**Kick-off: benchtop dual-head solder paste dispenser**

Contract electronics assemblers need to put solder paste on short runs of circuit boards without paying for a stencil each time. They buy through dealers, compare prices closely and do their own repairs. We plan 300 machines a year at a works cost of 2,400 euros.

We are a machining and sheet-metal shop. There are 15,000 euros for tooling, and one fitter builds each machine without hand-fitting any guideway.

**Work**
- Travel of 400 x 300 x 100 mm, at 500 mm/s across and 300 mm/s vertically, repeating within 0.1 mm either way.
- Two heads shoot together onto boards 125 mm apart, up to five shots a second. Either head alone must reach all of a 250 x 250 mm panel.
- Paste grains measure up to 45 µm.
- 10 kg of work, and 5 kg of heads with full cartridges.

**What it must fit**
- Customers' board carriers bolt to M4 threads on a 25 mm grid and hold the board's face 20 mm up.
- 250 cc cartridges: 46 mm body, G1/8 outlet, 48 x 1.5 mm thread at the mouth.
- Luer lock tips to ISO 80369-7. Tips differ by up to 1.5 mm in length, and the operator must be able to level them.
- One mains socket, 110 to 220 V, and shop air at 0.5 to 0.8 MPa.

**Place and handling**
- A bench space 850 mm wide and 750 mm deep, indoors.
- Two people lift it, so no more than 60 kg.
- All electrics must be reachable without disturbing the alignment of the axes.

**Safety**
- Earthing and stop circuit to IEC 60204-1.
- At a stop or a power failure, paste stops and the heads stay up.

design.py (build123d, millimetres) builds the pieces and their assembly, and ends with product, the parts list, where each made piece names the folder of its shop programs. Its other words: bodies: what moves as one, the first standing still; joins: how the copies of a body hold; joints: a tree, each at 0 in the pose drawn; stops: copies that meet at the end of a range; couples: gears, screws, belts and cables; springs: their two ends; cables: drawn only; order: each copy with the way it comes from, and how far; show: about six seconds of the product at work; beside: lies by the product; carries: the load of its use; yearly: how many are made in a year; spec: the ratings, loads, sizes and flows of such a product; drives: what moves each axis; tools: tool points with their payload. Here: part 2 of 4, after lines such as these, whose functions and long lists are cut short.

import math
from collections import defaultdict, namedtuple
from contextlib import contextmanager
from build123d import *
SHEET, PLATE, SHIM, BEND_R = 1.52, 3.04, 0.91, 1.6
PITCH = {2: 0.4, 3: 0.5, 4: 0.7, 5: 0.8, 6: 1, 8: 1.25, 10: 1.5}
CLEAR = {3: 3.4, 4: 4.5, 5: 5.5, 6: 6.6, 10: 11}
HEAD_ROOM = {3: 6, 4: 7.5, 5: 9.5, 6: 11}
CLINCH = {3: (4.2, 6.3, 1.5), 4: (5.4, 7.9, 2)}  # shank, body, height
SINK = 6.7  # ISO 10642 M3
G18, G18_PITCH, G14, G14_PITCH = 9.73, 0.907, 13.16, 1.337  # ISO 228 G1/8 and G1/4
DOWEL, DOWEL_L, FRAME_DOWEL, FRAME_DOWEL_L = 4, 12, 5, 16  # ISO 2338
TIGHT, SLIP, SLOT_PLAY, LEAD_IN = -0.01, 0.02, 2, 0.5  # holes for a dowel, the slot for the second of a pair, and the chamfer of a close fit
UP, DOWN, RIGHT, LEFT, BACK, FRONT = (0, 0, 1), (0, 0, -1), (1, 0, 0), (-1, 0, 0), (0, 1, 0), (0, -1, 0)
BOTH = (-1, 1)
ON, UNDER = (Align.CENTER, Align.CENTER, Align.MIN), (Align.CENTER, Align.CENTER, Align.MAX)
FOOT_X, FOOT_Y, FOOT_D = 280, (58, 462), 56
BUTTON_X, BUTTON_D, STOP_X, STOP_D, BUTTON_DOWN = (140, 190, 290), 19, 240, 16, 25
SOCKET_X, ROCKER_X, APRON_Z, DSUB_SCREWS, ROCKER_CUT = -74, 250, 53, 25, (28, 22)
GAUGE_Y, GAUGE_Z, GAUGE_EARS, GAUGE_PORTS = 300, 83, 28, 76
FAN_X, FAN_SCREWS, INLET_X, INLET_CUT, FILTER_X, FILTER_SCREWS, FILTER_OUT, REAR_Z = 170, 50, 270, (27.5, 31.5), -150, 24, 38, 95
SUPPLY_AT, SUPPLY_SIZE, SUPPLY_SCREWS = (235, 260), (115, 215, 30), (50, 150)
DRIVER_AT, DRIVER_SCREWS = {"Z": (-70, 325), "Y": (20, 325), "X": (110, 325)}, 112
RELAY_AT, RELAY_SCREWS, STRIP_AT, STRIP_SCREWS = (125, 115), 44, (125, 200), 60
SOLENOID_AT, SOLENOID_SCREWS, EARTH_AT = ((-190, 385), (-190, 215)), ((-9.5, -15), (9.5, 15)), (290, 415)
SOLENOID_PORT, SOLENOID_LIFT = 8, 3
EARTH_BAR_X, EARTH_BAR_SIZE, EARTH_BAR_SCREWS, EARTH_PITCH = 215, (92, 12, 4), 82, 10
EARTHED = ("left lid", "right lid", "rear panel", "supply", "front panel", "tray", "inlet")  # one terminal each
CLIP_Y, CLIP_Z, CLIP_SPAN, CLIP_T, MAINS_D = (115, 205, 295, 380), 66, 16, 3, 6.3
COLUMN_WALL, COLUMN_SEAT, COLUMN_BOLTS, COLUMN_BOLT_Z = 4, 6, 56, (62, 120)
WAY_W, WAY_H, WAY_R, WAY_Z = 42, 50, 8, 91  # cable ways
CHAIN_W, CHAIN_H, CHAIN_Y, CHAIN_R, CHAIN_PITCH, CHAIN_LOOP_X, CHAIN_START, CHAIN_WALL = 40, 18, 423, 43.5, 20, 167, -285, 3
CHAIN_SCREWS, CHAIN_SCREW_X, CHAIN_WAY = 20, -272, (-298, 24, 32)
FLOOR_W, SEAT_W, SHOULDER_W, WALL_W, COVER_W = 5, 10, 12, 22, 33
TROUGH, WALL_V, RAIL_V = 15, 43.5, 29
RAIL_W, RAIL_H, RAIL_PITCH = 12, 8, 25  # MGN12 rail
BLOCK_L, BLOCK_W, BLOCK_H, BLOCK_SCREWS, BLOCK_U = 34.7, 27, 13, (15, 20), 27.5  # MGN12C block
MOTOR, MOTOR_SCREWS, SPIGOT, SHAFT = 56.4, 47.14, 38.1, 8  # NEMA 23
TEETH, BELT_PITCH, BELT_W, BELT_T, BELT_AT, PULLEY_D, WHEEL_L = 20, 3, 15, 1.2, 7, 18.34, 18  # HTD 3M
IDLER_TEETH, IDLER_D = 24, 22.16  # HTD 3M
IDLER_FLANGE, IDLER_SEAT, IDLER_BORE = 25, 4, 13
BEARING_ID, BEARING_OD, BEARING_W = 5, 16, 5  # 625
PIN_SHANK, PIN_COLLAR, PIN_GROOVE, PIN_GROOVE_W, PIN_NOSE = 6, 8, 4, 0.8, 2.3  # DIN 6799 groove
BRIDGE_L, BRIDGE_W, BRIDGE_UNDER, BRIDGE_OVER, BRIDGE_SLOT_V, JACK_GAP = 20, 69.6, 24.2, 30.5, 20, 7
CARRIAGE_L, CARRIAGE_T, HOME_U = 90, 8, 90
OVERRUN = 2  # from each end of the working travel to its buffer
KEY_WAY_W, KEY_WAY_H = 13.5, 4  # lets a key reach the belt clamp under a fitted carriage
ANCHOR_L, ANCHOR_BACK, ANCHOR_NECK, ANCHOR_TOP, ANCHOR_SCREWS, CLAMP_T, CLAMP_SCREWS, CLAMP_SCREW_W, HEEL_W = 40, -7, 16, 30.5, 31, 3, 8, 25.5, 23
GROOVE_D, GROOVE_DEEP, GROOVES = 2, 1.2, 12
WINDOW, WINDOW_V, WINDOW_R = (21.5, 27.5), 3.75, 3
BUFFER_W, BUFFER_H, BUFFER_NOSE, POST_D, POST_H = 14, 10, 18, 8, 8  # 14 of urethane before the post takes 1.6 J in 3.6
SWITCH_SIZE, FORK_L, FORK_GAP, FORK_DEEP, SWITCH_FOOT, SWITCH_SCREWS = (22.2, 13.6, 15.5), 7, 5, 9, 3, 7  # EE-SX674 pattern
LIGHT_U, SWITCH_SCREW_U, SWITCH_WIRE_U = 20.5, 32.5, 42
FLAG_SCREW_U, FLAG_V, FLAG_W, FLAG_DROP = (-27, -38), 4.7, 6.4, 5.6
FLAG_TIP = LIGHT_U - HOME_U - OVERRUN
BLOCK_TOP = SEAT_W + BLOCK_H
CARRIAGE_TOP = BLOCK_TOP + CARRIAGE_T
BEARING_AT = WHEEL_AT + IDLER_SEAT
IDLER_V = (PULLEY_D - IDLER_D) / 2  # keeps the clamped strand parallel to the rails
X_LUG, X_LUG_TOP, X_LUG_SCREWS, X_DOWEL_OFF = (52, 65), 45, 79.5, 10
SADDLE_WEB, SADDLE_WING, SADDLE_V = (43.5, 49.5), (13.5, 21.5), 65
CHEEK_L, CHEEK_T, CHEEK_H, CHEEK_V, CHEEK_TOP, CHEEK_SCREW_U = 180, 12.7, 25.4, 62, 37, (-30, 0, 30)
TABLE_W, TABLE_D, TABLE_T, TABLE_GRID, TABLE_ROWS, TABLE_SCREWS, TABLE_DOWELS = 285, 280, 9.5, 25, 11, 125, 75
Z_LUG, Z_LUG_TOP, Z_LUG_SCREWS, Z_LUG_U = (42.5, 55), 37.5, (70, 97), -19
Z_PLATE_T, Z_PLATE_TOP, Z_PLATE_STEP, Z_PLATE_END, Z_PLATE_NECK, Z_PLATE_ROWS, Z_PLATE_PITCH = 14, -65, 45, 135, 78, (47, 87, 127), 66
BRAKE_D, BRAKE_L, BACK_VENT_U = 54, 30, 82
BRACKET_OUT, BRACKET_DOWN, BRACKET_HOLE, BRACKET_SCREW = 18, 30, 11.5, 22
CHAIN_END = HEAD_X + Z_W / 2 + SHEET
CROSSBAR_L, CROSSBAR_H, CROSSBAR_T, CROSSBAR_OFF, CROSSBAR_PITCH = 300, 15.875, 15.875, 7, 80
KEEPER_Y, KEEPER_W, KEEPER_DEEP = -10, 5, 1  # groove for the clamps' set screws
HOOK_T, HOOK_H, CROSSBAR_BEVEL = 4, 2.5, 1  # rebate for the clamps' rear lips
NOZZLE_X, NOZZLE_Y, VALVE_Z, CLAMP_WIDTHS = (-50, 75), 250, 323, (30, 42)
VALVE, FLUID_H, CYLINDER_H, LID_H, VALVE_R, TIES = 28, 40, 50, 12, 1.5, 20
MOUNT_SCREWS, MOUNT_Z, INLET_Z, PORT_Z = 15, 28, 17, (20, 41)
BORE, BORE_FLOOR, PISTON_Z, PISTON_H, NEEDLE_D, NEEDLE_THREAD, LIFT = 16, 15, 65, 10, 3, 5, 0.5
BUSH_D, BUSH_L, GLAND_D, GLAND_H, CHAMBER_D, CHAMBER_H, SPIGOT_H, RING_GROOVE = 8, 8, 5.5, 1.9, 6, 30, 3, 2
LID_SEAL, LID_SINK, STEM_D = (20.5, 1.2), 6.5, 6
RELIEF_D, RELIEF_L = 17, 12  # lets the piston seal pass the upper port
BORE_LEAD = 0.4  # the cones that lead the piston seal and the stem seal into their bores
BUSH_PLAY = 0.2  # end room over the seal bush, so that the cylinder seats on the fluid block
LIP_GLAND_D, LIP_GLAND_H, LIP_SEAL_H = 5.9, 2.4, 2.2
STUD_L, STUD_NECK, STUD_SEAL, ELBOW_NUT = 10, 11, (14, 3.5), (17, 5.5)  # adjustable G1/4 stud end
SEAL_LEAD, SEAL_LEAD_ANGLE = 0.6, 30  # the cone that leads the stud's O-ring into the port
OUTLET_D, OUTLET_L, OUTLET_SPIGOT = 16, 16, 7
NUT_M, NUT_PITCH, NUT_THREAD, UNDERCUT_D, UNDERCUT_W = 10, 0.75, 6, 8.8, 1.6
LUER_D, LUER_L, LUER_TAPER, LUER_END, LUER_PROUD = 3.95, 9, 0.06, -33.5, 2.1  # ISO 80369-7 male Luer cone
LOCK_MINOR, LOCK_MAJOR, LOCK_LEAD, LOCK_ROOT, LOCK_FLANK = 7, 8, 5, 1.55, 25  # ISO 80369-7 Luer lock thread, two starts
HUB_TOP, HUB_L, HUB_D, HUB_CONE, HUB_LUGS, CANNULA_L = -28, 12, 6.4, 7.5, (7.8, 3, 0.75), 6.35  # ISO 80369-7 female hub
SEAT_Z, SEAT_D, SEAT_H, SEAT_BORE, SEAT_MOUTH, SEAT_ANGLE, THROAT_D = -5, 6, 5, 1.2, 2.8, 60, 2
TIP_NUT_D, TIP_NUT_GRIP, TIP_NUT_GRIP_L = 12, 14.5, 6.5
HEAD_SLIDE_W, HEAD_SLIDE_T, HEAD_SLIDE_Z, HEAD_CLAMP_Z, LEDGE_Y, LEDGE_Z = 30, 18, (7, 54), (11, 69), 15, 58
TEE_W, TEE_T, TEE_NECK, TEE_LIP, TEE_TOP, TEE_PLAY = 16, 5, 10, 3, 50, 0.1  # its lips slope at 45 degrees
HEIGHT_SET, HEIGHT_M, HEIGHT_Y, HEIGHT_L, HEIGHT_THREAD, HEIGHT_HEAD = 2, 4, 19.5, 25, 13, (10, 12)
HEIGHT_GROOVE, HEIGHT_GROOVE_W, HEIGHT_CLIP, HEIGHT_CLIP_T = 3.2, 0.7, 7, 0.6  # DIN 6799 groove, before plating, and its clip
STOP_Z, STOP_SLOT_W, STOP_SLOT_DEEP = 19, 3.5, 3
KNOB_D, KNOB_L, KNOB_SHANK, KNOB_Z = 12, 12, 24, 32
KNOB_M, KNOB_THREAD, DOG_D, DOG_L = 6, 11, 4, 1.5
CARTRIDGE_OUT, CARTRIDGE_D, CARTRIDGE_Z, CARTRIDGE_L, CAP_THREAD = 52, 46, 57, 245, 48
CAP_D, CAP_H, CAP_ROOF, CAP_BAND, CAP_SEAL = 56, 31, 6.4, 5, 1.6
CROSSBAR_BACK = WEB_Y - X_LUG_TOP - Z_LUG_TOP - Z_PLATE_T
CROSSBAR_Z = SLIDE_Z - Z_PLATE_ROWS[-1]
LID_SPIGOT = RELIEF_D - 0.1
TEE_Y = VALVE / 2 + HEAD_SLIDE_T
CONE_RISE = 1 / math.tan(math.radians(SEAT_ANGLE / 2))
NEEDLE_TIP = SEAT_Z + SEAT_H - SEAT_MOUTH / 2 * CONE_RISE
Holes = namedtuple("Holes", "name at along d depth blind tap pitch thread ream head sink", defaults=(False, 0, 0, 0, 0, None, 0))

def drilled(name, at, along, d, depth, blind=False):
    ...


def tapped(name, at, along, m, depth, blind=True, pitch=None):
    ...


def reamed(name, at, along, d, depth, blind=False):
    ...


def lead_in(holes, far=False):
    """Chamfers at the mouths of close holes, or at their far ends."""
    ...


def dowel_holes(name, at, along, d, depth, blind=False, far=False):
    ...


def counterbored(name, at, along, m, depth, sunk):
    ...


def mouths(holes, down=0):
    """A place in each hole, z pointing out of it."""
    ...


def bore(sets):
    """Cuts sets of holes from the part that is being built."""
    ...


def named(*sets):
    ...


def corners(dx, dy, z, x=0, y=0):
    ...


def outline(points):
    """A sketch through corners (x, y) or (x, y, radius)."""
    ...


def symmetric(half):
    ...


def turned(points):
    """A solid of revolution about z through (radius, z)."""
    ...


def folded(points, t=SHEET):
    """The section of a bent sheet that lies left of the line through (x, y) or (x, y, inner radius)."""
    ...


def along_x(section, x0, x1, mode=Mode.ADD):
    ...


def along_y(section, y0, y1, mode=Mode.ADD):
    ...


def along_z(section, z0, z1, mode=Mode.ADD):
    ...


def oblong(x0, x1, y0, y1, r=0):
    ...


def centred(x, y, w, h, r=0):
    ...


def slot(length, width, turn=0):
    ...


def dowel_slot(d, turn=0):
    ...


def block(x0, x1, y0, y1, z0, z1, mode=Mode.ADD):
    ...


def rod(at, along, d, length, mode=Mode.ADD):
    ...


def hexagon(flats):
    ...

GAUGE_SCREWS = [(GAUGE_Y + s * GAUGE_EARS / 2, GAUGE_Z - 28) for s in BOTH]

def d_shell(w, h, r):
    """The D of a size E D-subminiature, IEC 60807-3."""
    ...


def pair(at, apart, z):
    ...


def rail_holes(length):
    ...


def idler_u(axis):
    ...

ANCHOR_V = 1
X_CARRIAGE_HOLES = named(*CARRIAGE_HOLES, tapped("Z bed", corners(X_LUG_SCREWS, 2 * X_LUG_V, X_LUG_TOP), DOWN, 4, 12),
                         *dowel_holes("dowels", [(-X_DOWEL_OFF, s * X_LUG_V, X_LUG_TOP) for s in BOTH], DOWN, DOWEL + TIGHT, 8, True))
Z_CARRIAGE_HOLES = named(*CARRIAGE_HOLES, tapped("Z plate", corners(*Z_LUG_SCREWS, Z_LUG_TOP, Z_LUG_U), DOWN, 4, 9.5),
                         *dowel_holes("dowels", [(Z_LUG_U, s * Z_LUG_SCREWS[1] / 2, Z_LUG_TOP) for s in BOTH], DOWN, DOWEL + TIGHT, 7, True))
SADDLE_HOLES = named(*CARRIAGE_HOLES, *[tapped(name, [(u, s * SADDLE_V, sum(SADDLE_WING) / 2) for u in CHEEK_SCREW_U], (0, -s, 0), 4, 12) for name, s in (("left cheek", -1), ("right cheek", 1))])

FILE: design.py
def carriage(half_section, holes, key_way=True, lug_u=0):
    with BuildPart() as p:
        along_x(outline(symmetric(half_section)), lug_u - CARRIAGE_L / 2, CARRIAGE_L / 2)
        along_z(centred(0, WINDOW_V, *WINDOW, WINDOW_R), BLOCK_TOP, CARRIAGE_TOP, Mode.SUBTRACT)
        if key_way:
            along_y(centred(0, BLOCK_TOP, KEY_WAY_W, 2 * KEY_WAY_H), -CARRIAGE_L, CARRIAGE_L, Mode.SUBTRACT)
        bore(holes)
    return p.part


def lugs(inner, outer, top):
    return [(outer, BLOCK_TOP), (outer, top), (inner, top), (inner, CARRIAGE_TOP)]


def make_x_carriage():
    return carriage(lugs(*X_LUG, X_LUG_TOP), X_CARRIAGE_HOLES)


def make_z_carriage():
    return carriage(lugs(*Z_LUG, Z_LUG_TOP), Z_CARRIAGE_HOLES, lug_u=Z_LUG_U)


def make_saddle():
    (inner, outer), (low, high) = SADDLE_WEB, SADDLE_WING
    return carriage([(inner, BLOCK_TOP), (inner, low), (SADDLE_V, low), (SADDLE_V, high), (outer, high), (outer, CARRIAGE_TOP)], SADDLE_HOLES, False)


CHEEK_MID = CHEEK_V + CHEEK_T / 2
CHEEK_HOLES = named(counterbored("saddle", [(u, CHEEK_V + CHEEK_T, sum(SADDLE_WING) / 2) for u in CHEEK_SCREW_U], FRONT, 4, CHEEK_V + CHEEK_T - SADDLE_V, 4.2),
                    tapped("table", [(s * TABLE_SCREWS / 2, CHEEK_MID, CHEEK_TOP) for s in BOTH], DOWN, 5, 10),
                    *dowel_holes("dowels", [(s * TABLE_DOWELS / 2, CHEEK_MID, CHEEK_TOP) for s in BOTH], DOWN, DOWEL + TIGHT, 7, True))


def make_saddle_cheek():
    low, outer = CHEEK_TOP - CHEEK_H, CHEEK_V + CHEEK_T
    with BuildPart() as p:
        along_x(outline([(SADDLE_V, low), (outer, low), (outer, CHEEK_TOP), (CHEEK_V, CHEEK_TOP), (CHEEK_V, SADDLE_WING[1]), (SADDLE_V, SADDLE_WING[1])]), -CHEEK_L / 2, CHEEK_L / 2)
        bore(CHEEK_HOLES)
    return p.part


GRID = [(k - TABLE_ROWS // 2) * TABLE_GRID for k in range(TABLE_ROWS)]
TABLE_HOLES = named(tapped("fixture grid", [(u, v, TABLE_T) for k, v in enumerate(GRID) for u in GRID[::(-1) ** k]], DOWN, 4, 5.5),
                    counterbored("cheeks", corners(TABLE_SCREWS, 2 * CHEEK_MID, TABLE_T), DOWN, 5, TABLE_T, 5.3),
                    *dowel_holes("dowel", [(TABLE_DOWELS / 2, CHEEK_MID, 0)], UP, DOWEL + SLIP, 5.5, True))
TABLE_SLOT = Pos(-TABLE_DOWELS / 2, CHEEK_MID) * dowel_slot(DOWEL)


def table_outline():
    return centred(0, 0, TABLE_D, TABLE_W, 2)


def make_table():
    with BuildPart() as p:
        along_z(table_outline(), 0, TABLE_T)
        along_z(TABLE_SLOT, 0, TABLE_HOLES["dowel"].thread, Mode.SUBTRACT)
        bore(TABLE_HOLES)
    return p.part


Z_PLATE_HOLES = named(counterbored("carriage", corners(*Z_LUG_SCREWS, Z_PLATE_T, Z_LUG_U), DOWN, 4, Z_PLATE_T, 6),
                      *dowel_holes("dowels", [(Z_LUG_U, s * Z_LUG_SCREWS[1] / 2, 0) for s in BOTH], UP, DOWEL + SLIP, Z_PLATE_T),
                      tapped("crossbar", [(u, s * Z_PLATE_PITCH / 2, Z_PLATE_T) for u in Z_PLATE_ROWS for s in BOTH], DOWN, 5, Z_PLATE_T, False))


def z_plate_outline():
    half = [(Z_LUG[1], Z_PLATE_TOP, 3), (Z_LUG[1], Z_PLATE_STEP, 3), (Z_PLATE_NECK / 2, Z_PLATE_STEP, 5), (Z_PLATE_NECK / 2, Z_PLATE_END, 3)]
    return outline([(u, v, r) for v, u, r in symmetric(half)])


def make_z_plate():
    with BuildPart() as p:
        along_z(z_plate_outline(), 0, Z_PLATE_T)
        bore(Z_PLATE_HOLES)
    return p.part


# ================================================================ belt drive pieces, the same on all axes
STRAND = PULLEY_D / 2
CLAMP_FACE = STRAND + BELT_T
GROOVE_U = [(k - (GROOVES - 1) / 2) * BELT_PITCH for k in range(GROOVES)]
ANCHOR_HOLES = named(tapped("carriage", [(s * ANCHOR_SCREWS / 2, ANCHOR_V, BLOCK_TOP) for s in BOTH], DOWN, 4, 10),
                     tapped("clamp", [(s * CLAMP_SCREWS / 2, STRAND, CLAMP_SCREW_W) for s in BOTH], FRONT, 3, 9))
BELT_CLAMP_HOLES = named(drilled("anchor", [(s * CLAMP_SCREWS / 2, STRAND, CLAMP_SCREW_W) for s in BOTH], BACK, CLEAR[3], BELT_T + CLAMP_T))


def anchor_outline(shoulder):
    return outline(symmetric([(ANCHOR_L / 2, BELT_AT, 0.5), (ANCHOR_L / 2, shoulder, 0.5), (ANCHOR_NECK / 2, shoulder, 3), (ANCHOR_NECK / 2, ANCHOR_TOP, 1)]))


def make_belt_anchor():
    with BuildPart() as p:
        along_y(anchor_outline(BLOCK_TOP), ANCHOR_BACK, STRAND)
        with BuildSketch(Plane.XZ.offset(-STRAND)):
            with Locations(*[(u, BELT_AT) for u in GROOVE_U]):
                SlotCenterToCenter(2 * BELT_W, GROOVE_D, rotation=90)
        extrude(amount=GROOVE_DEEP, mode=Mode.SUBTRACT)
        bore(ANCHOR_HOLES)
    return p.part


def make_belt_clamp():
    with BuildPart() as p:
        along_y(anchor_outline(BLOCK_TOP - 0.5), STRAND, CLAMP_FACE + CLAMP_T)
        block(-ANCHOR_L, ANCHOR_L, STRAND, CLAMP_FACE, 0, HEEL_W, Mode.SUBTRACT)
        bore(BELT_CLAMP_HOLES)
    return p.part


FLAG_HOLES = named(drilled("carriage", [(u, FLAG_V, 0) for u in FLAG_SCREW_U], UP, CLEAR[3], SHIM))


def make_home_flag():
    with BuildPart() as p:
        along_z(oblong(FLAG_TIP, FLAG_SCREW_U[0] + 5, FLAG_V - FLAG_W / 2, FLAG_V + FLAG_W / 2), 0, SHIM)
        along_x(folded([(FLAG_V, SHIM), (-SHIM / 2, SHIM, 1), (-SHIM / 2, -FLAG_DROP)], SHIM), FLAG_TIP, FLAG_TIP + FORK_L + OVERRUN)
        bore(FLAG_HOLES)
    return p.part


BRIDGE_SLOT = (8, 5)  # its ends keep the idler clear of the end plate, and of a carriage that runs into its buffer
BRIDGE_HOLES = named(*dowel_holes("pin", [(0, IDLER_V, BRIDGE_UNDER)], UP, PIN_SHANK, BRIDGE_OVER - BRIDGE_UNDER),
                     tapped("jacks", [(BRIDGE_L / 2, s * RAIL_V, SEAT_W + RAIL_H / 2 + 1) for s in BOTH], LEFT, 4, BRIDGE_L, False))


def make_idler_bridge():
    with BuildPart() as p:
        along_z(centred(0, 0, BRIDGE_L, BRIDGE_W, 1), SEAT_W, BRIDGE_OVER)
        block(-BRIDGE_L, BRIDGE_L, -TROUGH, TROUGH, SEAT_W, BRIDGE_UNDER, Mode.SUBTRACT)
        with BuildSketch():
            with GridLocations(0, 2 * BRIDGE_SLOT_V, 1, 2):
                SlotOverall(*BRIDGE_SLOT)
        extrude(amount=BRIDGE_OVER, mode=Mode.SUBTRACT)
        bore(BRIDGE_HOLES)
    return p.part


PIN_JOURNAL, PIN_PRESS = BEARING_ID, PIN_SHANK + 0.03


def make_idler_pin():
    r, shank, nose, collar = PIN_JOURNAL / 2, PIN_PRESS / 2, BEARING_AT - PIN_NOSE, BEARING_AT + 2 * BEARING_W
    return turned([(0, nose), (r - 0.4, nose), (r, nose + 0.4), (r, BEARING_AT - PIN_GROOVE_W), (PIN_GROOVE / 2, BEARING_AT - PIN_GROOVE_W), (PIN_GROOVE / 2, BEARING_AT), (r, BEARING_AT), (r, collar),
                   (PIN_COLLAR / 2, collar), (PIN_COLLAR / 2, BRIDGE_UNDER), (shank, BRIDGE_UNDER), (shank, BRIDGE_OVER - 0.7), (shank - 0.3, BRIDGE_OVER), (0, BRIDGE_OVER)])


# ================================================================ crossbar and head mounts
CROSSBAR_HOLES = named(counterbored("Z plate", [(s * Z_PLATE_PITCH / 2 - CROSSBAR_OFF, -CROSSBAR_T, 0) for s in BOTH], BACK, 5, CROSSBAR_T, 5.3),
                       counterbored("accessories", [((k - 1.5) * CROSSBAR_PITCH, -CROSSBAR_T, 0) for k in (0, 2, 3)], BACK, 4, CROSSBAR_T, 4.2))


def make_crossbar():
    with BuildPart() as p:
        along_y(centred(0, 0, CROSSBAR_L, CROSSBAR_H), -CROSSBAR_T, 0)
        chamfer(p.edges().filter_by(Axis.Y).group_by(Axis.Z)[-1] + p.edges().filter_by(Axis.Z).group_by(Axis.Y)[0], CROSSBAR_BEVEL)
        for y, w, deep in ((KEEPER_Y, KEEPER_W, KEEPER_DEEP), (0, 2 * HOOK_T, HOOK_H)):
            along_x(centred(y, CROSSBAR_H / 2, w, 2 * deep), -CROSSBAR_L / 2, CROSSBAR_L / 2, Mode.SUBTRACT)
        bore(CROSSBAR_HOLES)
    return p.part


BAR_BACK = CROSSBAR_BACK - NOZZLE_Y
JAW_Y, JAW_Z = (BAR_BACK - CROSSBAR_T, BAR_BACK - 0.5), (CROSSBAR_Z - CROSSBAR_H / 2 - VALVE_Z, CROSSBAR_Z + CROSSBAR_H / 2 + TEE_PLAY - VALVE_Z)
HOOK_Y, HOOK_Z = BAR_BACK - HOOK_T + TEE_PLAY, JAW_Z[1] - HOOK_H
TEE_FACE = TEE_Y - TEE_LIP - TEE_T
HEAD_CLAMP_HOLES = named(tapped("set screws", [(s * 8, BAR_BACK + KEEPER_Y, HEAD_CLAMP_Z[1]) for s in BOTH], DOWN, 4, HEAD_CLAMP_Z[1] - JAW_Z[1], False),
                         drilled("height screw", [(0, HEIGHT_Y, HEAD_CLAMP_Z[1])], DOWN, HEIGHT_M + 0.1, HEAD_CLAMP_Z[1] - LEDGE_Z))
STOP_SLOT = Pos(0, STOP_Z) * slot(2 * HEIGHT_SET + 3, STOP_SLOT_W, 90)
TEE_OUTLINE = outline(symmetric([(TEE_W / 2, HEAD_CLAMP_Z[0], 4), (TEE_W / 2, TEE_TOP, 0.5)]))  # its round end leads the slide on


def tee_section(neck, width, face):
    return outline(symmetric([(width / 2, face), (width / 2, TEE_Y - (width - neck) / 2), (neck / 2, TEE_Y)]))


def head_clamp(width):
    """A jaw that hooks over the crossbar, a dovetail for the head slide, and a ledge from which the height screw hangs."""
    (low, high), (front, back) = HEAD_CLAMP_Z, JAW_Y
    jaw = [(back, JAW_Z[0]), (front, JAW_Z[0]), (front, JAW_Z[1]), (HOOK_Y, JAW_Z[1]), (HOOK_Y, HOOK_Z), (back, HOOK_Z)]
    with BuildPart() as p:
        along_z(tee_section(TEE_NECK, TEE_W, TEE_FACE), low, TEE_TOP)
        along_y(TEE_OUTLINE, TEE_FACE, TEE_Y, Mode.INTERSECT)
        along_x(outline([(TEE_Y, low), (back, low), *jaw, (back, high), (LEDGE_Y, high), (LEDGE_Y, LEDGE_Z), (TEE_Y, LEDGE_Z)]), -width / 2, width / 2)
        along_y(STOP_SLOT, TEE_FACE, TEE_FACE + STOP_SLOT_DEEP, Mode.SUBTRACT)
        bore(HEAD_CLAMP_HOLES)
    return p.part


def make_left_head_clamp():
    return head_clamp(CLAMP_WIDTHS[0])


def make_right_head_clamp():
    return head_clamp(CLAMP_WIDTHS[1])


KNOB_Y = TEE_FACE + TEE_T / 2
TEE_MOUTH, TEE_SLOT_W, TEE_FLOOR = TEE_NECK + 2 * TEE_PLAY, TEE_W + 6 * TEE_PLAY, TEE_FACE - 1
HEAD_SLIDE_HOLES = named(tapped("valve", [(s * MOUNT_SCREWS / 2, VALVE / 2, MOUNT_Z) for s in BOTH], BACK, 3, 6.5),
                         tapped("stop screw", [(0, VALVE / 2, STOP_Z)], BACK, 3, TEE_FLOOR - VALVE / 2, False)._replace(head=(HEAD_ROOM[3], 4.3)),
                         tapped("height screw", [(0, HEIGHT_Y, HEAD_SLIDE_Z[1])], DOWN, HEIGHT_M, 13.5),
                         *[tapped(name, [(s * HEAD_SLIDE_W / 2, KNOB_Y, KNOB_Z)], (-s, 0, 0), KNOB_M, (HEAD_SLIDE_W - TEE_W) / 2 + 2.5 * PITCH[KNOB_M]) for name, s in (("knob, left hand", -1), ("knob, right hand", 1))])


def make_head_slide():
    """The knob wedges it against the far flank of the dovetail, which draws it onto the clamp's face."""
    with BuildPart() as p:
        block(-HEAD_SLIDE_W / 2, HEAD_SLIDE_W / 2, VALVE / 2, TEE_Y, *HEAD_SLIDE_Z)
        along_z(tee_section(TEE_MOUTH, TEE_SLOT_W, TEE_FLOOR), *HEAD_SLIDE_Z, Mode.SUBTRACT)
        bore(HEAD_SLIDE_HOLES)
    return p.part


HEIGHT_CLIP_Z = LEDGE_Z - HEAD_CLAMP_Z[1] - 0.1 - HEIGHT_GROOVE_W
HEIGHT_SIDE = [(HEIGHT_M / 2 - LEAD_IN, -HEIGHT_L), (HEIGHT_M / 2, LEAD_IN - HEIGHT_L), (HEIGHT_M / 2, 0), (HEIGHT_HEAD[0] / 2 - LEAD_IN, 0), (HEIGHT_HEAD[0] / 2, LEAD_IN),
               (HEIGHT_HEAD[0] / 2, HEIGHT_HEAD[1] - LEAD_IN), (HEIGHT_HEAD[0] / 2 - LEAD_IN, HEIGHT_HEAD[1])]


def make_height_screw():
    r, root, low, high = HEIGHT_M / 2, HEIGHT_GROOVE / 2, HEIGHT_CLIP_Z, HEIGHT_CLIP_Z + HEIGHT_GROOVE_W
    return turned([(0, -HEIGHT_L), *HEIGHT_SIDE[:2], (r, low), (root, low), (root, high), (r, high), *HEIGHT_SIDE[2:], (0, HEIGHT_HEAD[1])])


KNOB_SIDE = [(DOG_D / 2 - 0.3, 0), (DOG_D / 2, 0.3), (DOG_D / 2, DOG_L), (KNOB_M / 2, DOG_L + 1), (KNOB_M / 2, KNOB_SHANK), (KNOB_D / 2 - 0.6, KNOB_SHANK), (KNOB_D / 2, KNOB_SHANK + 0.6),
             (KNOB_D / 2, KNOB_SHANK + KNOB_L - 0.6), (KNOB_D / 2 - 0.6, KNOB_SHANK + KNOB_L)]


def make_lock_knob():
    return turned([(0, 0), *KNOB_SIDE, (0, KNOB_SHANK + KNOB_L)])


# ================================================================ needle valve
def gland(z, along, d, h, play=0):
    """Seat for half of the seal bush, the seal's pocket behind it, and the needle's way."""
    seat = Holes("bush seat", [(0, 0, z)], along, NEEDLE_D + 0.2, BORE_FLOOR, head=(BUSH_D, BUSH_L / 2 + play))
    return [seat, lead_in(seat), seat._replace(name="seal pocket", head=(d, BUSH_L / 2 + play + h))]


FLUID_HOLES = named(*gland(FLUID_H, DOWN, LIP_GLAND_D, LIP_GLAND_H), tapped("tie screws", corners(TIES, TIES, FLUID_H), DOWN, 3, 5.5),
                    tapped("outlet", [(0, 0, 0)], UP, 10, OUTLET_SPIGOT + 1.5, pitch=1)._replace(head=(13.5, 1.2)), Holes("chamber", [(0, 0, 0)], UP, CHAMBER_D, CHAMBER_H, True, head=(10.8, 2.8)),
                    tapped("inlet", [(0, -VALVE / 2, INLET_Z)], BACK, G14, STUD_L + 2.5, pitch=G14_PITCH)._replace(head=STUD_SEAL),
                    counterbored("mount", [(s * MOUNT_SCREWS / 2, -VALVE / 2, MOUNT_Z) for s in BOTH], BACK, 3, VALVE, 3.3))
CYLINDER_HOLES = named(*gland(0, UP, GLAND_D, GLAND_H, BUSH_PLAY), reamed("bore", [(0, 0, CYLINDER_H)], DOWN, BORE, CYLINDER_H - BORE_FLOOR - 3, True)._replace(d=15.5, head=LID_SEAL),
                       drilled("relief", [(0, 0, CYLINDER_H)], DOWN, RELIEF_D, RELIEF_L, True),
                       drilled("ties from above", corners(TIES, TIES, CYLINDER_H), DOWN, CLEAR[3], CYLINDER_H / 2), drilled("ties from below", corners(TIES, TIES, 0), UP, CLEAR[3], CYLINDER_H / 2),
                       tapped("air ports", [(0, -VALVE / 2, z) for z in PORT_Z], BACK, 5, (VALVE - BORE) / 2 + 0.5, False), drilled("weep", [(VALVE / 2, 0, BUSH_L / 4)], LEFT, 2, (VALVE - BUSH_D) / 2 + 0.5))
LID_HOLES = named(counterbored("tie screws", corners(TIES, TIES, LID_H), DOWN, 3, LID_H, LID_SINK),
                  tapped("stroke screw", [(0, 0, LID_H)], DOWN, 8, 6.5, pitch=0.75), reamed("stem", [(0, 0, LID_H)], DOWN, STEM_D, LID_H + SPIGOT_H))
PISTON_MOUTH, STEM_MOUTH = (BORE, CYLINDER_H - RELIEF_L), (STEM_D, LID_H - LID_HOLES["stroke screw"].depth)  # a sealing bore, and the level at which it begins


def valve_block(height, holes, spigot=0, mouth=None):
    with BuildPart() as p:
        along_z(centred(0, 0, VALVE, VALVE, VALVE_R), 0, height)
        if spigot:
            Cylinder(LID_SPIGOT / 2, spigot, align=UNDER)
            chamfer(p.edges().sort_by(Axis.Z)[0], LEAD_IN)
        bore(holes)
        if mouth:
            d, level = mouth
            with Locations((0, 0, level)):
                Cone(d / 2, d / 2 + BORE_LEAD, BORE_LEAD / math.tan(math.radians(SEAL_LEAD_ANGLE)), align=UNDER, mode=Mode.SUBTRACT)
    return p.part


def make_fluid_block():
    r = STUD_SEAL[0] / 2
    with BuildPart() as p:
        add(valve_block(FLUID_H, FLUID_HOLES))
        with Locations(*mouths(FLUID_HOLES["inlet"])):
            Cone(r, r + SEAL_LEAD, SEAL_LEAD / math.tan(math.radians(SEAL_LEAD_ANGLE)), align=UNDER, mode=Mode.SUBTRACT)
    return p.part


def make_valve_cylinder():
    return valve_block(CYLINDER_H, CYLINDER_HOLES, mouth=PISTON_MOUTH)


def make_valve_lid():
    return valve_block(LID_H, LID_HOLES, SPIGOT_H, STEM_MOUTH)


BUSH_OD, BUSH_ID, BUSH_WAIST = BUSH_D - 0.06, NEEDLE_D + 0.03, 7
BUSH_HOLES = named(drilled("weep", [(BUSH_WAIST / 2, 0, 0.75 * BUSH_L)], LEFT, 1.2, BUSH_WAIST))


def make_seal_bush():
    r, low, high = BUSH_OD / 2, 0.75 * BUSH_L - RING_GROOVE / 2, 0.75 * BUSH_L + RING_GROOVE / 2
    with BuildPart() as p:
        add(turned([(BUSH_ID / 2, 0), (r - 0.3, 0), (r, 0.3), (r, low), (BUSH_WAIST / 2, low), (BUSH_WAIST / 2, high), (r, high), (r, BUSH_L - 0.3), (r - 0.3, BUSH_L), (BUSH_ID / 2, BUSH_L)]))
        bore(BUSH_HOLES)
    return p.part


PISTON_D, PISTON_ROOT = BORE - 0.1, 13.5
PISTON_HOLES = named(tapped("needle", [(0, 0, 0)], UP, 3, NEEDLE_THREAD + 1))


def make_piston():
    r, low, high = PISTON_D / 2, (PISTON_H - RING_GROOVE) / 2, (PISTON_H + RING_GROOVE) / 2
    with BuildPart() as p:
        add(turned([(0, 0), (r - 0.4, 0), (r, 0.4), (r, low), (PISTON_ROOT / 2, low), (PISTON_ROOT / 2, high), (r, high), (r, PISTON_H - 0.4), (r - 0.4, PISTON_H), (0, PISTON_H)]))
        bore(PISTON_HOLES)
    return p.part


NEEDLE_TOP, NEEDLE_LAND = PISTON_Z + NEEDLE_THREAD, 0.4
NEEDLE_POINT = [(r, NEEDLE_TIP + r * CONE_RISE) for r in (NEEDLE_LAND, NEEDLE_D / 2)]


def make_needle():
    return turned([(0, NEEDLE_POINT[0][1]), *NEEDLE_POINT, (NEEDLE_D / 2, NEEDLE_TOP - 0.4), (NEEDLE_D / 2 - 0.4, NEEDLE_TOP), (0, NEEDLE_TOP)])


STEM_Z = PISTON_Z + PISTON_H + LIFT
STEM_GROOVE, STEM_ROOT, STROKE_THREAD = 13, 3.5, (21.5, 32)
STROKE_SIDE = [(STEM_D / 2 - 0.45, 0), (STEM_D / 2 - 0.05, 0.8), (STEM_D / 2 - 0.05, STROKE_THREAD[0]), (3.4, STROKE_THREAD[0]), (4, STROKE_THREAD[0] + 0.6), (4, 34), (KNOB_D / 2 - 0.6, 34), (KNOB_D / 2, 34.6), (KNOB_D / 2, 41.4), (KNOB_D / 2 - 0.6, 42)]


def make_stroke_screw():
    r = STROKE_SIDE[1][0]
    groove = [(r, STEM_GROOVE), (STEM_ROOT / 2, STEM_GROOVE), (STEM_ROOT / 2, STEM_GROOVE + RING_GROOVE), (r, STEM_GROOVE + RING_GROOVE)]
    return turned([(0, 0), *STROKE_SIDE[:2], *groove, *STROKE_SIDE[2:], (0, STROKE_SIDE[-1][1])])


LUER_TOP, NUT_SEAT = LUER_END + LUER_L, -OUTLET_L - NUT_THREAD


def luer(z):
    """A point on the Luer cone."""
    return (LUER_D + LUER_TAPER * (z - LUER_END)) / 2, z


OUTLET_NOSE = [luer(LUER_END), luer(LUER_TOP), (3.2, LUER_TOP), (3.2, NUT_SEAT), (NUT_M / 2 - 0.6, NUT_SEAT), (NUT_M / 2, NUT_SEAT + 0.6), (NUT_M / 2, -OUTLET_L), (OUTLET_D / 2 - LEAD_IN, -OUTLET_L), (OUTLET_D / 2, LEAD_IN - OUTLET_L)]
OUTLET_TAIL = [(4.3, OUTLET_SPIGOT), (5, OUTLET_SPIGOT - 0.7), (5, 0), (OUTLET_D / 2, 0)]
OUTLET_POCKET = [(SEAT_D / 2 + LEAD_IN, OUTLET_SPIGOT), (SEAT_D / 2, OUTLET_SPIGOT - 2 * LEAD_IN), (SEAT_D / 2, SEAT_Z)]


def make_outlet():
    undercut = [(NUT_M / 2, -OUTLET_L - UNDERCUT_W), (UNDERCUT_D / 2, -OUTLET_L - UNDERCUT_W), (UNDERCUT_D / 2, -OUTLET_L)]
    return turned([(THROAT_D / 2, LUER_END), *OUTLET_NOSE[:6], *undercut, *OUTLET_NOSE[7:], *OUTLET_TAIL[::-1], *OUTLET_POCKET, (THROAT_D / 2, SEAT_Z)])


SEAT_PRESS = SEAT_D + 0.06
SEAT_SIDE = [(SEAT_PRESS / 2 - 0.3, 0), (SEAT_PRESS / 2, LEAD_IN), (SEAT_PRESS / 2, SEAT_H)]


def make_valve_seat():
    """A wearing part, coned to the needle's point; a pin through the outlet's nose pushes it out"""
    return turned([(SEAT_BORE / 2, 0), *SEAT_SIDE, (SEAT_MOUTH / 2, SEAT_H), (SEAT_BORE / 2, SEAT_H - (SEAT_MOUTH - SEAT_BORE) / 2 * CONE_RISE)])


TIP_NUT_TOP, TIP_NUT_END = -OUTLET_L, LUER_END + LUER_PROUD
TIP_NUT_SIDE = [(TIP_NUT_D / 2 - 1, TIP_NUT_END), (TIP_NUT_D / 2, TIP_NUT_END + 2), (TIP_NUT_D / 2, TIP_NUT_TOP - TIP_NUT_GRIP_L - 1), (TIP_NUT_GRIP / 2, TIP_NUT_TOP - TIP_NUT_GRIP_L), (TIP_NUT_GRIP / 2, TIP_NUT_TOP)]
TIP_NUT_CORE, TIP_NUT_THREAD = 9.2, 7.2
LOCK_Z = HUB_TOP - 0.25  # the middle of each groove where a lug lies in it


def lock_groove():
    """One turn of the Luer lock's groove."""
    inner = LOCK_MINOR / 2 - 0.2
    flare = LOCK_ROOT / 2 + (LOCK_MAJOR / 2 - inner) * math.tan(math.radians(LOCK_FLANK))
    with BuildPart() as p:
        with BuildLine() as turn:
            Helix(LOCK_LEAD, LOCK_LEAD, LOCK_MAJOR / 2)
        sweep(Plane.XZ * outline([(inner, -flare), (LOCK_MAJOR / 2, -LOCK_ROOT / 2), (LOCK_MAJOR / 2, LOCK_ROOT / 2), (inner, flare)]), turn.line, is_frenet=True)
    return p.part


def make_tip_nut():
    """The Luer lock collar. It stays tight on the outlet's shoulder; its thread draws a tip on by the lugs, and backs it off."""
    groove = lock_groove()
    steps = [(NUT_M, TIP_NUT_TOP, TIP_NUT_TOP - TIP_NUT_THREAD), (TIP_NUT_CORE, TIP_NUT_TOP - TIP_NUT_THREAD, LUER_TOP), (LOCK_MINOR, LUER_TOP, TIP_NUT_END)]
    with BuildPart() as p:
        add(turned([*TIP_NUT_SIDE, *[(d / 2, z) for d, *ends in steps for z in ends]]))
        for start in (0, 180):
            for turn in (-1, 0):
                add(Pos(0, 0, LOCK_Z + turn * LOCK_LEAD) * Rot(0, 0, start) * groove, mode=Mode.SUBTRACT)
    return p.part


CAP_PITCH, CAP_CORE, CAP_THREAD_L = 1.5, 46.5, 18

CAP_SIDE = [(CAP_D / 2 - 1.5, 0), (CAP_D / 2 - 1, 0.5), (CAP_D / 2 - 1, CAP_BAND), (CAP_D / 2, CAP_BAND + 1), (CAP_D / 2, CAP_H - 1), (CAP_D / 2 - 1, CAP_H)]
CAP_HOLES = named(tapped("air port", [(0, 0, CAP_H)], DOWN, 5, CAP_ROOF, False))


def make_cartridge_cap():
    with BuildPart() as p:
        add(turned([*CAP_SIDE, (0, CAP_H), (0, CAP_H - CAP_ROOF), (CAP_CORE / 2, CAP_H - CAP_ROOF), (CAP_CORE / 2, CAP_THREAD_L), (CAP_THREAD / 2, CAP_THREAD_L), (CAP_THREAD / 2, 0.5), (CAP_THREAD / 2 + 0.5, 0)]))
        bore(CAP_HOLES)
    return p.part


# ================================================================ standard parts
CAP_HEAD = {2: (3.8, 1.5), 3: (5.5, 2.5), 4: (7, 3), 5: (8.5, 4), 6: (10, 5)}  # ISO 4762: head, key
BUTTON_HEAD = {3: (5.7, 1.65, 2), 4: (7.6, 2.2, 2.5), 5: (9.5, 2.75, 3)}  # ISO 7380: head, height, key


def socket_screw(m, length, head, key, deep):
    top = head[-1][1]
    with BuildPart() as p:
        add(turned([(0, -length), (0.38 * m, -length), (m / 2, 0.12 * m - length), *head, (0, top)]))
        along_z(hexagon(key), top - deep, top, Mode.SUBTRACT)
    return p.part


def make_cap_screw(m, length):
    d, key = CAP_HEAD[m]
    return socket_screw(m, length, [(m / 2, 0), (d / 2, 0), (d / 2, 0.9 * m), (0.45 * d, m)], key, 0.55 * m)


def make_button_screw(m, length):
    d, h, key = BUTTON_HEAD[m]
    return socket_screw(m, length, [(m / 2, 0), (d / 2, 0), (d / 2, 0.2 * h), (0.38 * d, 0.75 * h, 0.4 * d), (0.22 * d, h)], key, 0.6 * h)


def make_flat_screw(m, length):
    return socket_screw(m, length, [(m / 2, -0.617 * m), (1.117 * m, 0)], BUTTON_HEAD[m][2], 0.44 * m)


def make_set_screw(m, length):
    return socket_screw(m, length, [(m / 2, 0)], m / 2, m / 2)


def make_nut(m, flats, height):
    with BuildPart() as p:
        along_z(hexagon(flats), 0, height)
        Hole(m / 2)
    return p.part


def make_ring(inner, outer, height):
    return turned([(inner / 2, 0), (outer / 2, 0), (outer / 2, height), (inner / 2, height)])


def make_lock_nut():
    with BuildPart() as p:
        add(make_nut(4, 7, 3.2))
        add(make_ring(4, 6.6, 5))
    return p.part


def make_clinch_nut(m):
    shank, d, h = CLINCH[m]
    return turned([(m / 2, -0.9), (shank / 2, -0.9), (shank / 2, 0), (d / 2, 0), (d / 2, h), (m / 2, h)])


def make_pin(d, length):
    with BuildPart() as p:
        Cylinder(d / 2, length, align=ON)
        chamfer(p.edges().filter_by(GeomType.CIRCLE), d / 10)
    return p.part


def make_e_clip(groove, outer, t):
    with BuildPart() as p:
        add(make_ring(groove, outer, t))
        block(0, outer, -0.41 * groove, 0.41 * groove, 0, t, Mode.SUBTRACT)
    return p.part


def make_o_ring(inner, cord):
    with BuildPart() as p:
        Torus((inner + cord) / 2, cord / 2)
    return p.part


def make_lip_seal():
    """Its spring and the paste press the lips onto the needle and the gland"""
    r, rim, bite = NEEDLE_D / 2, LIP_GLAND_D / 2, 0.1
    return turned([(r - bite, 0), (r + 0.3, 0), (r + 0.45, 1.4), (rim - 0.45, 1.4), (rim - 0.3, 0), (rim + bite, 0), (rim - 0.05, 1.4), (rim - 0.05, LIP_SEAL_H), (r + 0.05, LIP_SEAL_H), (r + 0.05, 1.4)])


def make_grommet(inner, hole):
    r, lip = hole / 2, hole / 2 + 2
    return turned([(inner / 2, 1.5), (lip, 1.5, 1), (lip, 0), (r, 0), (r, -SHEET), (lip, -SHEET), (lip, -SHEET - 1.5, 1), (inner / 2, -SHEET - 1.5)])


def make_way_grommet():
    with BuildPart() as p:
        along_x(centred(0, 0, WAY_W / 2, WAY_H + 4), -1.5, 0)  # the outer lip is trimmed where the beam bears
        for grow, x0, x1, mode in ((0, 0, COLUMN_SEAT, Mode.ADD), (2, COLUMN_SEAT, COLUMN_SEAT + 1.5, Mode.ADD), (-2, -1.5, COLUMN_SEAT + 1.5, Mode.SUBTRACT)):
            along_x(centred(0, 0, WAY_W + 2 * grow, WAY_H + 2 * grow, WAY_R + grow), x0, x1, mode)
    return p.part


# ================================================================ bought drive parts
def rail_section(play=0):
    r = RAIL_W / 2 + play
    return outline(symmetric([(r, 0), (r, 4.5), (r - 1, 5.2), (r - 1, 5.8), (r, 6.5), (r, RAIL_H + play)]))


def make_rail(length):
    with BuildPart() as p:
        along_x(rail_section(), 0, length)
        bore(named(counterbored("bed", [(u, 0, RAIL_H) for u in rail_holes(length)], DOWN, 3, RAIL_H, 4.5)))
    return p.part


BLOCK_HOLES = named(tapped("carriage", corners(*BLOCK_SCREWS, BLOCK_H), DOWN, 3, 3.5))


def make_guide_block():
    with BuildPart() as p:
        along_x(oblong(-BLOCK_W / 2, BLOCK_W / 2, 3, BLOCK_H, 0.5), -10.85, 10.85)
        along_x(oblong(-13, 13, 3.2, BLOCK_H - 0.5, 1), -BLOCK_L / 2, BLOCK_L / 2)  # end caps and wipers
        along_x(rail_section(0.03), -BLOCK_L, BLOCK_L, Mode.SUBTRACT)
        bore(BLOCK_HOLES)
    return p.part


MOTOR_L, MOTOR_FLANGE, PLUG_U = 76, 5, -33


def stepper(length, brake=0):
    with BuildPart() as p:
        along_z(centred(0, 0, MOTOR, MOTOR, 4), -length, 0)
        for x, y, _ in corners(MOTOR, MOTOR, 0):
            along_z(centred(x, y, 19, 19, 4.5), -length, -MOTOR_FLANGE, Mode.SUBTRACT)
        Cylinder(SPIGOT / 2, 1.6, align=ON)
        block(PLUG_U - 4, -MOTOR / 2, -8, 8, 2 - length, 12 - length)  # keyed socket
        if brake:
            rod((0, 0, -length), DOWN, BRAKE_D, brake)
            block(PLUG_U - 4, -25, -8, 8, -length - 12, -length - 3)
        rod((0, 0, 2), DOWN, SHAFT + 0.06, 50, Mode.SUBTRACT)
        bore(named(drilled("flange", corners(MOTOR_SCREWS, MOTOR_SCREWS, 0), DOWN, 4.6, MOTOR_FLANGE)))
    return p.part


def make_motor():
    return stepper(MOTOR_L)


def make_brake_motor():
    return stepper(MOTOR_L, BRAKE_L)


def make_motor_shaft():
    with BuildPart() as p:
        rod((0, 0, -48), UP, SHAFT, 69)
        block(SHAFT / 2 - 0.5, SHAFT, -SHAFT, SHAFT, 6, 21, Mode.SUBTRACT)
    return p.part


PULLEY_HOLES = named(tapped("set screw", [(PULLEY_D / 2, 0, WHEEL_L / 2)], LEFT, 4, 6, False))


def toothed_wheel(d, teeth, flange):
    with BuildPart() as p:
        with BuildSketch():
            Circle(d / 2)
            with PolarLocations(d / 2 - 0.3, teeth):
                Circle(0.95, mode=Mode.SUBTRACT)
        extrude(amount=WHEEL_L)
        for z in (0, WHEEL_L - 1):
            rod((0, 0, z), UP, flange, 1)
    return p.part


def make_pulley():
    with BuildPart() as p:
        add(toothed_wheel(PULLEY_D, TEETH, 23))
        Hole(SHAFT / 2)
        bore(PULLEY_HOLES)
    return p.part


IDLER_FIT = BEARING_OD + 0.03  # play for the retaining compound


def make_idler():
    with BuildPart() as p:
        add(toothed_wheel(IDLER_D, IDLER_TEETH, IDLER_FLANGE))
        Hole(IDLER_BORE / 2)
        rod((0, 0, IDLER_SEAT), UP, IDLER_FIT, WHEEL_L, Mode.SUBTRACT)
    return p.part


def make_buffer():
    with BuildPart() as p:
        along_z(oblong(-BUFFER_W / 2, BUFFER_NOSE, -BUFFER_W / 2, BUFFER_W / 2, 1), 0, BUFFER_H)
        Hole(POST_D / 2)
        rod((0, 0, POST_H), UP, HEAD_ROOM[5] + 1, BUFFER_H, Mode.SUBTRACT)
    return p.part


def make_belt(axis):
    """An open belt whose ends meet in the clamp."""
    far = Vector(idler_u(axis), IDLER_V)
    slack = Vector(0, -1).rotate(Axis.Z, 2 * math.degrees(math.atan2(far.Y, far.X)))
    with BuildPart() as p:
        with BuildSketch():
            for t, mode in ((BELT_T, Mode.ADD), (0, Mode.SUBTRACT)):
                a, b = PULLEY_D / 2 + t, IDLER_D / 2 + t
                with BuildLine():
                    Line((0, a), (far.X, a))
                    ThreePointArc((far.X, a), far + Vector(b, 0), far + slack * b)
                    Line(far + slack * b, slack * a)
                    ThreePointArc(slack * a, (-a, 0), (0, a))
                make_face(mode=mode)
        extrude(amount=BELT_W)
    return p.part


SWITCH_HOLES = named(drilled("bed", [(SWITCH_SCREW_U, s * SWITCH_SCREWS / 2, SWITCH_FOOT) for s in BOTH], DOWN, 3.5, SWITCH_FOOT))


def make_home_switch():
    length, w, h = SWITCH_SIZE
    with BuildPart() as p:
        along_z(centred(LIGHT_U + (length - FORK_L) / 2, 0, length, w), 0, SWITCH_FOOT)
        along_z(centred(LIGHT_U, 0, FORK_L, w), 0, h)
        along_z(centred(LIGHT_U, 0, FORK_L, FORK_GAP), h - FORK_DEEP, h, Mode.SUBTRACT)
        block(SWITCH_SCREW_U, SWITCH_WIRE_U + 1.5, -1.5, 1.5, 0, SWITCH_FOOT)  # cord outlet
        bore(SWITCH_HOLES)
    return p.part


CHAIN_HOLES = named(Holes("beam", [(CHAIN_SCREW_X + s * 5, 0, CHAIN_WALL - CHAIN_H / 2) for s in BOTH], DOWN, CLEAR[3], CHAIN_WALL, sink=SINK),
                    Holes("bracket", [(CHAIN_END + BRACKET_HOLE, s * CHAIN_SCREWS / 2, 2 * CHAIN_R + CHAIN_WALL - CHAIN_H / 2) for s in BOTH], DOWN, CLEAR[3], CHAIN_WALL, sink=SINK))


def cable_chain(keep):
    h, links = CHAIN_H / 2, round(math.pi * CHAIN_R / CHAIN_PITCH)
    turns = [(k + 0.5) * 180 / links for k in range(links)]

    def line(out):
        r = (CHAIN_R + out) / math.cos(math.pi / links / 2)
        return [(CHAIN_START, -out), *[(CHAIN_LOOP_X + r * math.sin(math.radians(a)), CHAIN_R - r * math.cos(math.radians(a))) for a in turns], (CHAIN_END + 1, 2 * CHAIN_R + out)]

    pins = [Pos(CHAIN_LOOP_X - (k + 0.5) * CHAIN_PITCH, 0) for k in range(21)] + [Pos(*at) * Rot(0, 0, a) for at, a in zip(line(0)[1:], turns)]
    pins += [Pos(CHAIN_LOOP_X - (k + 0.5) * CHAIN_PITCH, 2 * CHAIN_R) * Rot(0, 0, 180) for k in range(5)]
    with BuildPart() as p:
        along_y(outline(line(h) + line(-h)[::-1]), -CHAIN_W / 2, CHAIN_W / 2)
        along_y(outline(line(h - CHAIN_WALL) + line(CHAIN_WALL - h)[::-1]), CHAIN_WALL - CHAIN_W / 2, CHAIN_W / 2 - CHAIN_WALL, Mode.SUBTRACT)
        along_y(outline([(CHAIN_START, CHAIN_WALL - h), (CHAIN_START + 8, 1), (CHAIN_START + 32, h), (CHAIN_START, h)]), -CHAIN_W, CHAIN_W, Mode.SUBTRACT)
        for x, z in ((CHAIN_START, 0), (CHAIN_END - 12, 2 * CHAIN_R)):  # the end links are open
            block(x, x + 32, CHAIN_WALL - CHAIN_W / 2, CHAIN_W / 2 - CHAIN_WALL, z, z + h, Mode.SUBTRACT)
        with BuildSketch(Plane.XZ):
            with Locations(*pins):
                Polygon((0, 3), (1.2, h + 1), (-1.2, h + 1), align=None)
        extrude(amount=CHAIN_W, both=True, mode=Mode.SUBTRACT)
        with BuildSketch(*[Plane.XZ.offset(s * CHAIN_W / 2) for s in BOTH]):
            with Locations(*pins):
                Circle(2)
        extrude(amount=0.6, both=True, mode=Mode.SUBTRACT)
        bore(CHAIN_HOLES)
        split(bisect_by=Plane.XY.offset(h + 1), keep=keep)
    return p.part


def make_chain_run():
    return cable_chain(Keep.BOTTOM)


def make_chain_loop():
    return cable_chain(Keep.TOP)


def make_foot():
    r = FOOT_D / 2
    return turned([(0, 0), (r - 1, 0), (r - 1, 2), (r, 2), (r, 4), (r - 0.8, 4.8), (r, 5.6), (r, 9, 2), (9, 15, 5), (6, 17), (6, 22), (5, 22), (5, 54), (0, 54)])


# ================================================================ bought electrics: z = 0 is the panel or the tray
def make_push_button():
    r = BUTTON_D / 2
    return turned([(0, -30), (7, -30), (7, -14), (r, -14), (r, 0), (11, 0), (11, 0.8), (9, 2), (7.5, 2), (7.5, 1), (7, 1), (7, 2.2, 0.5), (0, 2.2)])


def make_stop_button():
    r = STOP_D / 2
    return turned([(0, -34), (7.5, -34), (7.5, -14), (r, -14), (r, 0), (10.5, 0), (10.5, 7, 1), (7, 7), (7, 11), (15, 11, 1), (15, 19, 3), (7, 22, 12), (0, 22)])


def make_rocker_switch():
    w, h = ROCKER_CUT[0] / 2 - 0.15, ROCKER_CUT[1] / 2 - 0.15
    with BuildPart() as p:
        along_z(centred(0, 0, 31, 25, 1), 0, 2.5)
        along_z(oblong(-w, w, -h, h, 0.6), -24, 0)
        along_y(outline([(-11, 2.5), (11, 2.5), (11, 3.5), (0, 4), (-11, 8)]), -8.5, 8.5)
        along_y(outline(symmetric([(w + 0.65, -SHEET), (w - 1, -10)])), -4, 4)  # catches
        for s in BOTH:
            along_y(centred(s * (w - 2), -7, 1.6, 13), -h, h, Mode.SUBTRACT)
    return p.part


DSUB_HOLES = named(tapped("jack posts", [(s * DSUB_SCREWS / 2, 0, 0) for s in BOTH], DOWN, 3, 4, False))


def make_pendant_socket():
    with BuildPart() as p:
        along_z(centred(0, 0, 30.8, 12.5, 1), -4, 0)
        along_z(d_shell(17.2, 8.2, 2.2), -10, 6)
        bore(named(drilled("contacts", [(2.77 * k / 2, 1.42 * (-1) ** k, 6) for k in range(-4, 5)], DOWN, 1.1, 4)) | DSUB_HOLES)
    return p.part


def make_jack_post():
    with BuildPart() as p:
        add(make_nut(2.8, 4.75, 4.5))
        rod((0, 0, 1), DOWN, 3, 6)
    return p.part


def make_mains_inlet():
    w, h = INLET_CUT[0] / 2 - 0.15, INLET_CUT[1] / 2 - 0.15
    with BuildPart() as p:
        along_z(centred(0, 0, 31, 35, 2), 0, 3)
        along_z(oblong(-w, w, -h, h, 0.6), -24, 0)
        along_y(outline(symmetric([(w + 0.65, -SHEET), (w - 1, -10)])), -4, 4)  # catches
        along_z(outline(symmetric([(7, -13), (12.2, -8), (12.2, 3)])), -14, 3, Mode.SUBTRACT)  # IEC 60320 C14
        for x, y in ((-7, -3), (0, -7), (7, -3)):
            along_z(centred(x, y, 2, 4), -14, 0)
        along_z(centred(0, 10, 24, 9, 1), 3, 4)  # fuse drawer
    return p.part


BOOT_Z, BOOT_WALL, BOOT_FIT, BOOT_TIE_Z = (-12, -42), 1, -0.18, (-22, -18.4)


def round_body(cut, out):
    """A line that far outside the body of a snap-in mains part."""
    return centred(0, 0, *[size + 2 * (BOOT_FIT + out) for size in cut], 0.6 + out)


def make_boot(cut, *leads):
    """A rubber cover stretched over a mains part's body and tabs, with a hole (x, y, diameter) for each lead"""
    with BuildPart() as p:
        along_z(round_body(cut, BOOT_WALL), BOOT_Z[1], BOOT_Z[0])
        along_z(round_body(cut, 0), BOOT_Z[1] + BOOT_WALL, BOOT_Z[0], Mode.SUBTRACT)
        for x, y, d in leads:
            rod((x, y, BOOT_Z[1]), UP, d + 0.2, BOOT_WALL, Mode.SUBTRACT)
    return p.part


def make_boot_tie(cut):
    with BuildPart() as p:
        along_z(round_body(cut, 2 * BOOT_WALL), *BOOT_TIE_Z)
        along_z(centred(0, cut[1] / 2 + 3, 6, 4), *BOOT_TIE_Z)  # its head
        along_z(round_body(cut, BOOT_WALL - 0.03), *BOOT_TIE_Z, Mode.SUBTRACT)
    return p.part


ROCKER_LEADS, INLET_LEADS = [(7 * s, CLIP_Z - CLIP_SPAN / 2 - APRON_Z, MAINS_D) for s in BOTH], [(0, -3, MAINS_D), (0, 8, 2.5)]


def make_cable_clip():
    with BuildPart() as p:
        along_x(oblong(-CLIP_SPAN / 2 - 5, CLIP_SPAN / 2 + 5, 0, MAINS_D + 1.5, 1), -5, 5)
        for s in BOTH:
            along_x(Pos(s * CLIP_SPAN / 2, 0) * slot(2 * MAINS_D, MAINS_D, 90), -5, 5, Mode.SUBTRACT)
        bore(named(counterbored("frame", [(0, 0, MAINS_D + 1.5)], DOWN, 4, MAINS_D + 1.5, MAINS_D + 1.5 - CLIP_T)))
    return p.part


def make_fan():
    with BuildPart() as p:
        along_z(centred(0, 0, 60, 60, 4), 0, 15)
        Hole(28.5)
        Cylinder(12, 14, align=ON)
        with PolarLocations(20, 4, 45):
            Box(20, 3, 2, align=ON)
        with Locations((0, 0, 8.5)), PolarLocations(19, 7):
            Box(16, 12, 1, rotation=(40, 0, 0))
        with GridLocations(FAN_SCREWS, FAN_SCREWS, 2, 2):
            Hole(CLEAR[4] / 2)
    return p.part


SUPPLY_HOLES = named(tapped("tray", corners(*SUPPLY_SCREWS, 0), UP, 4, 6))


def make_power_supply():
    w, length, h = SUPPLY_SIZE
    with BuildPart() as p:
        Box(*SUPPLY_SIZE, align=ON)
        block(2 - w / 2, 25, length / 2 - 16, length / 2, 18, h, Mode.SUBTRACT)  # terminal shelf
        block(25, w / 2 - 2, length / 2 - 16, length / 2, h, h + 1)  # cover over the mains terminals
        with Locations((15, -45, h)), GridLocations(6, 0, 9, 1):
            Box(3, 50, 2, mode=Mode.SUBTRACT)
        bore(SUPPLY_HOLES)
    return p.part


EAR = 4


def eared(width, screws):
    along_z(centred(0, 0, width, screws + 7, 2), 0, EAR)
    bore(named(drilled("tray", pair((0, 0), screws, EAR), DOWN, CLEAR[3], EAR)))


def make_stepper_driver():
    with BuildPart() as p:
        eared(75, DRIVER_SCREWS)
        block(-37.5, 24, -51, 51, EAR, 34)
        for y in (-24, 24):
            along_z(centred(30, y, 12, 36), EAR, 22)  # plug-in terminals
        with Locations((-12, 0, 34)), GridLocations(6, 0, 7, 1):
            Box(3, 102, 12, mode=Mode.SUBTRACT)
    return p.part


def make_relay():
    with BuildPart() as p:
        eared(28, RELAY_SCREWS)
        along_z(centred(0, 0, 28, 33, 1), EAR, 30)
    return p.part


def make_terminal_strip():
    with BuildPart() as p:
        eared(30, STRIP_SCREWS)
        block(-15, 15, -25, 25, EAR, 17)
        with Locations((0, 0, 17)), GridLocations(0, 12, 1, 4):
            Box(30, 10, 10, mode=Mode.SUBTRACT)
    return p.part


EARTH_BAR_HOLES = named(drilled("foot bar", [(s * EARTH_BAR_SCREWS / 2, 0, EARTH_BAR_SIZE[2]) for s in BOTH], DOWN, CLEAR[4], EARTH_BAR_SIZE[2]))


def make_earth_bar():
    with BuildPart() as p:
        Box(*EARTH_BAR_SIZE, align=ON)
        with GridLocations(EARTH_PITCH, 0, len(EARTHED), 1):
            Cylinder(3.5, EARTH_BAR_SIZE[2] + 3, align=ON)  # terminal screws
        bore(EARTH_BAR_HOLES)
    return p.part


def make_toothed_washer():
    with BuildPart() as p:
        with BuildSketch():
            Circle(4)
            Circle(2.15, mode=Mode.SUBTRACT)
            with PolarLocations(4, 8):
                Rectangle(2, 1, mode=Mode.SUBTRACT)
        extrude(amount=0.5)
    return p.part


def make_earth_tag():
    with BuildPart() as p:
        add(make_ring(4.3, 9, 0.8))
        block(-22, -3.5, -2.5, 2.5, 0, 0.8)
    return p.part


# ================================================================ bought air and paste parts
HOSE = 6
SOLENOID_HOLES = named(drilled("tray", [(*at, 18) for at in SOLENOID_SCREWS], DOWN, CLEAR[3], 18))


def solenoid_valve(half, outlets):
    with BuildPart() as p:
        block(-13.5, 13.5, -half, half, 0, 18)
        along_y(oblong(-14, 14, -2, 20, 2), -half - 42, -half)
        for y, way in [(0, RIGHT), *[(s * SOLENOID_PORT, LEFT) for s in outlets]]:  # ports P, A and B
            rod((0, y, 9), way, 11, 30)
        bore(SOLENOID_HOLES)
    return p.part


def make_needle_solenoid():
    return solenoid_valve(28, BOTH)


def make_paste_solenoid():
    return solenoid_valve(20, [1])


def regulator(out, ports):
    """Body, bonnet, knob and gauge, out from the wall (z = 0), with y up."""
    along_y(centred(0, out, 40, 40, 5), -18, 16)
    rod((0, 16, out), BACK, 30, 18)
    with BuildSketch(Plane.XZ.offset(-34)) as knob:
        with Locations((0, out)):
            Circle(15)
            with PolarLocations(16, 12):
                Circle(2, mode=Mode.SUBTRACT)
    extrude(knob.sketch, amount=22, dir=BACK)
    add(Pos(0, 0, out + 20) * turned([(0, 0), (6, 0), (6, 8), (20.5, 8, 3), (20.5, 29), (21.5, 29), (21.5, 33, 1), (19, 33), (19, 32), (0, 32)]))
    for x in ports:
        rod((0, 0, out), (x, 0, 0), 12, abs(x))
        rod((x, 0, out + 7), DOWN, 13, 22)


REGULATOR_HOLES = named(drilled("frame", [(y - GAUGE_Y, z - GAUGE_Z, 2) for y, z in GAUGE_SCREWS], DOWN, CLEAR[4], 2))
FILTER_HOLES = named(tapped("panel", [(s * FILTER_SCREWS / 2, 0, 0) for s in BOTH], UP, 4, 10))
REGULATOR_OUT = 25
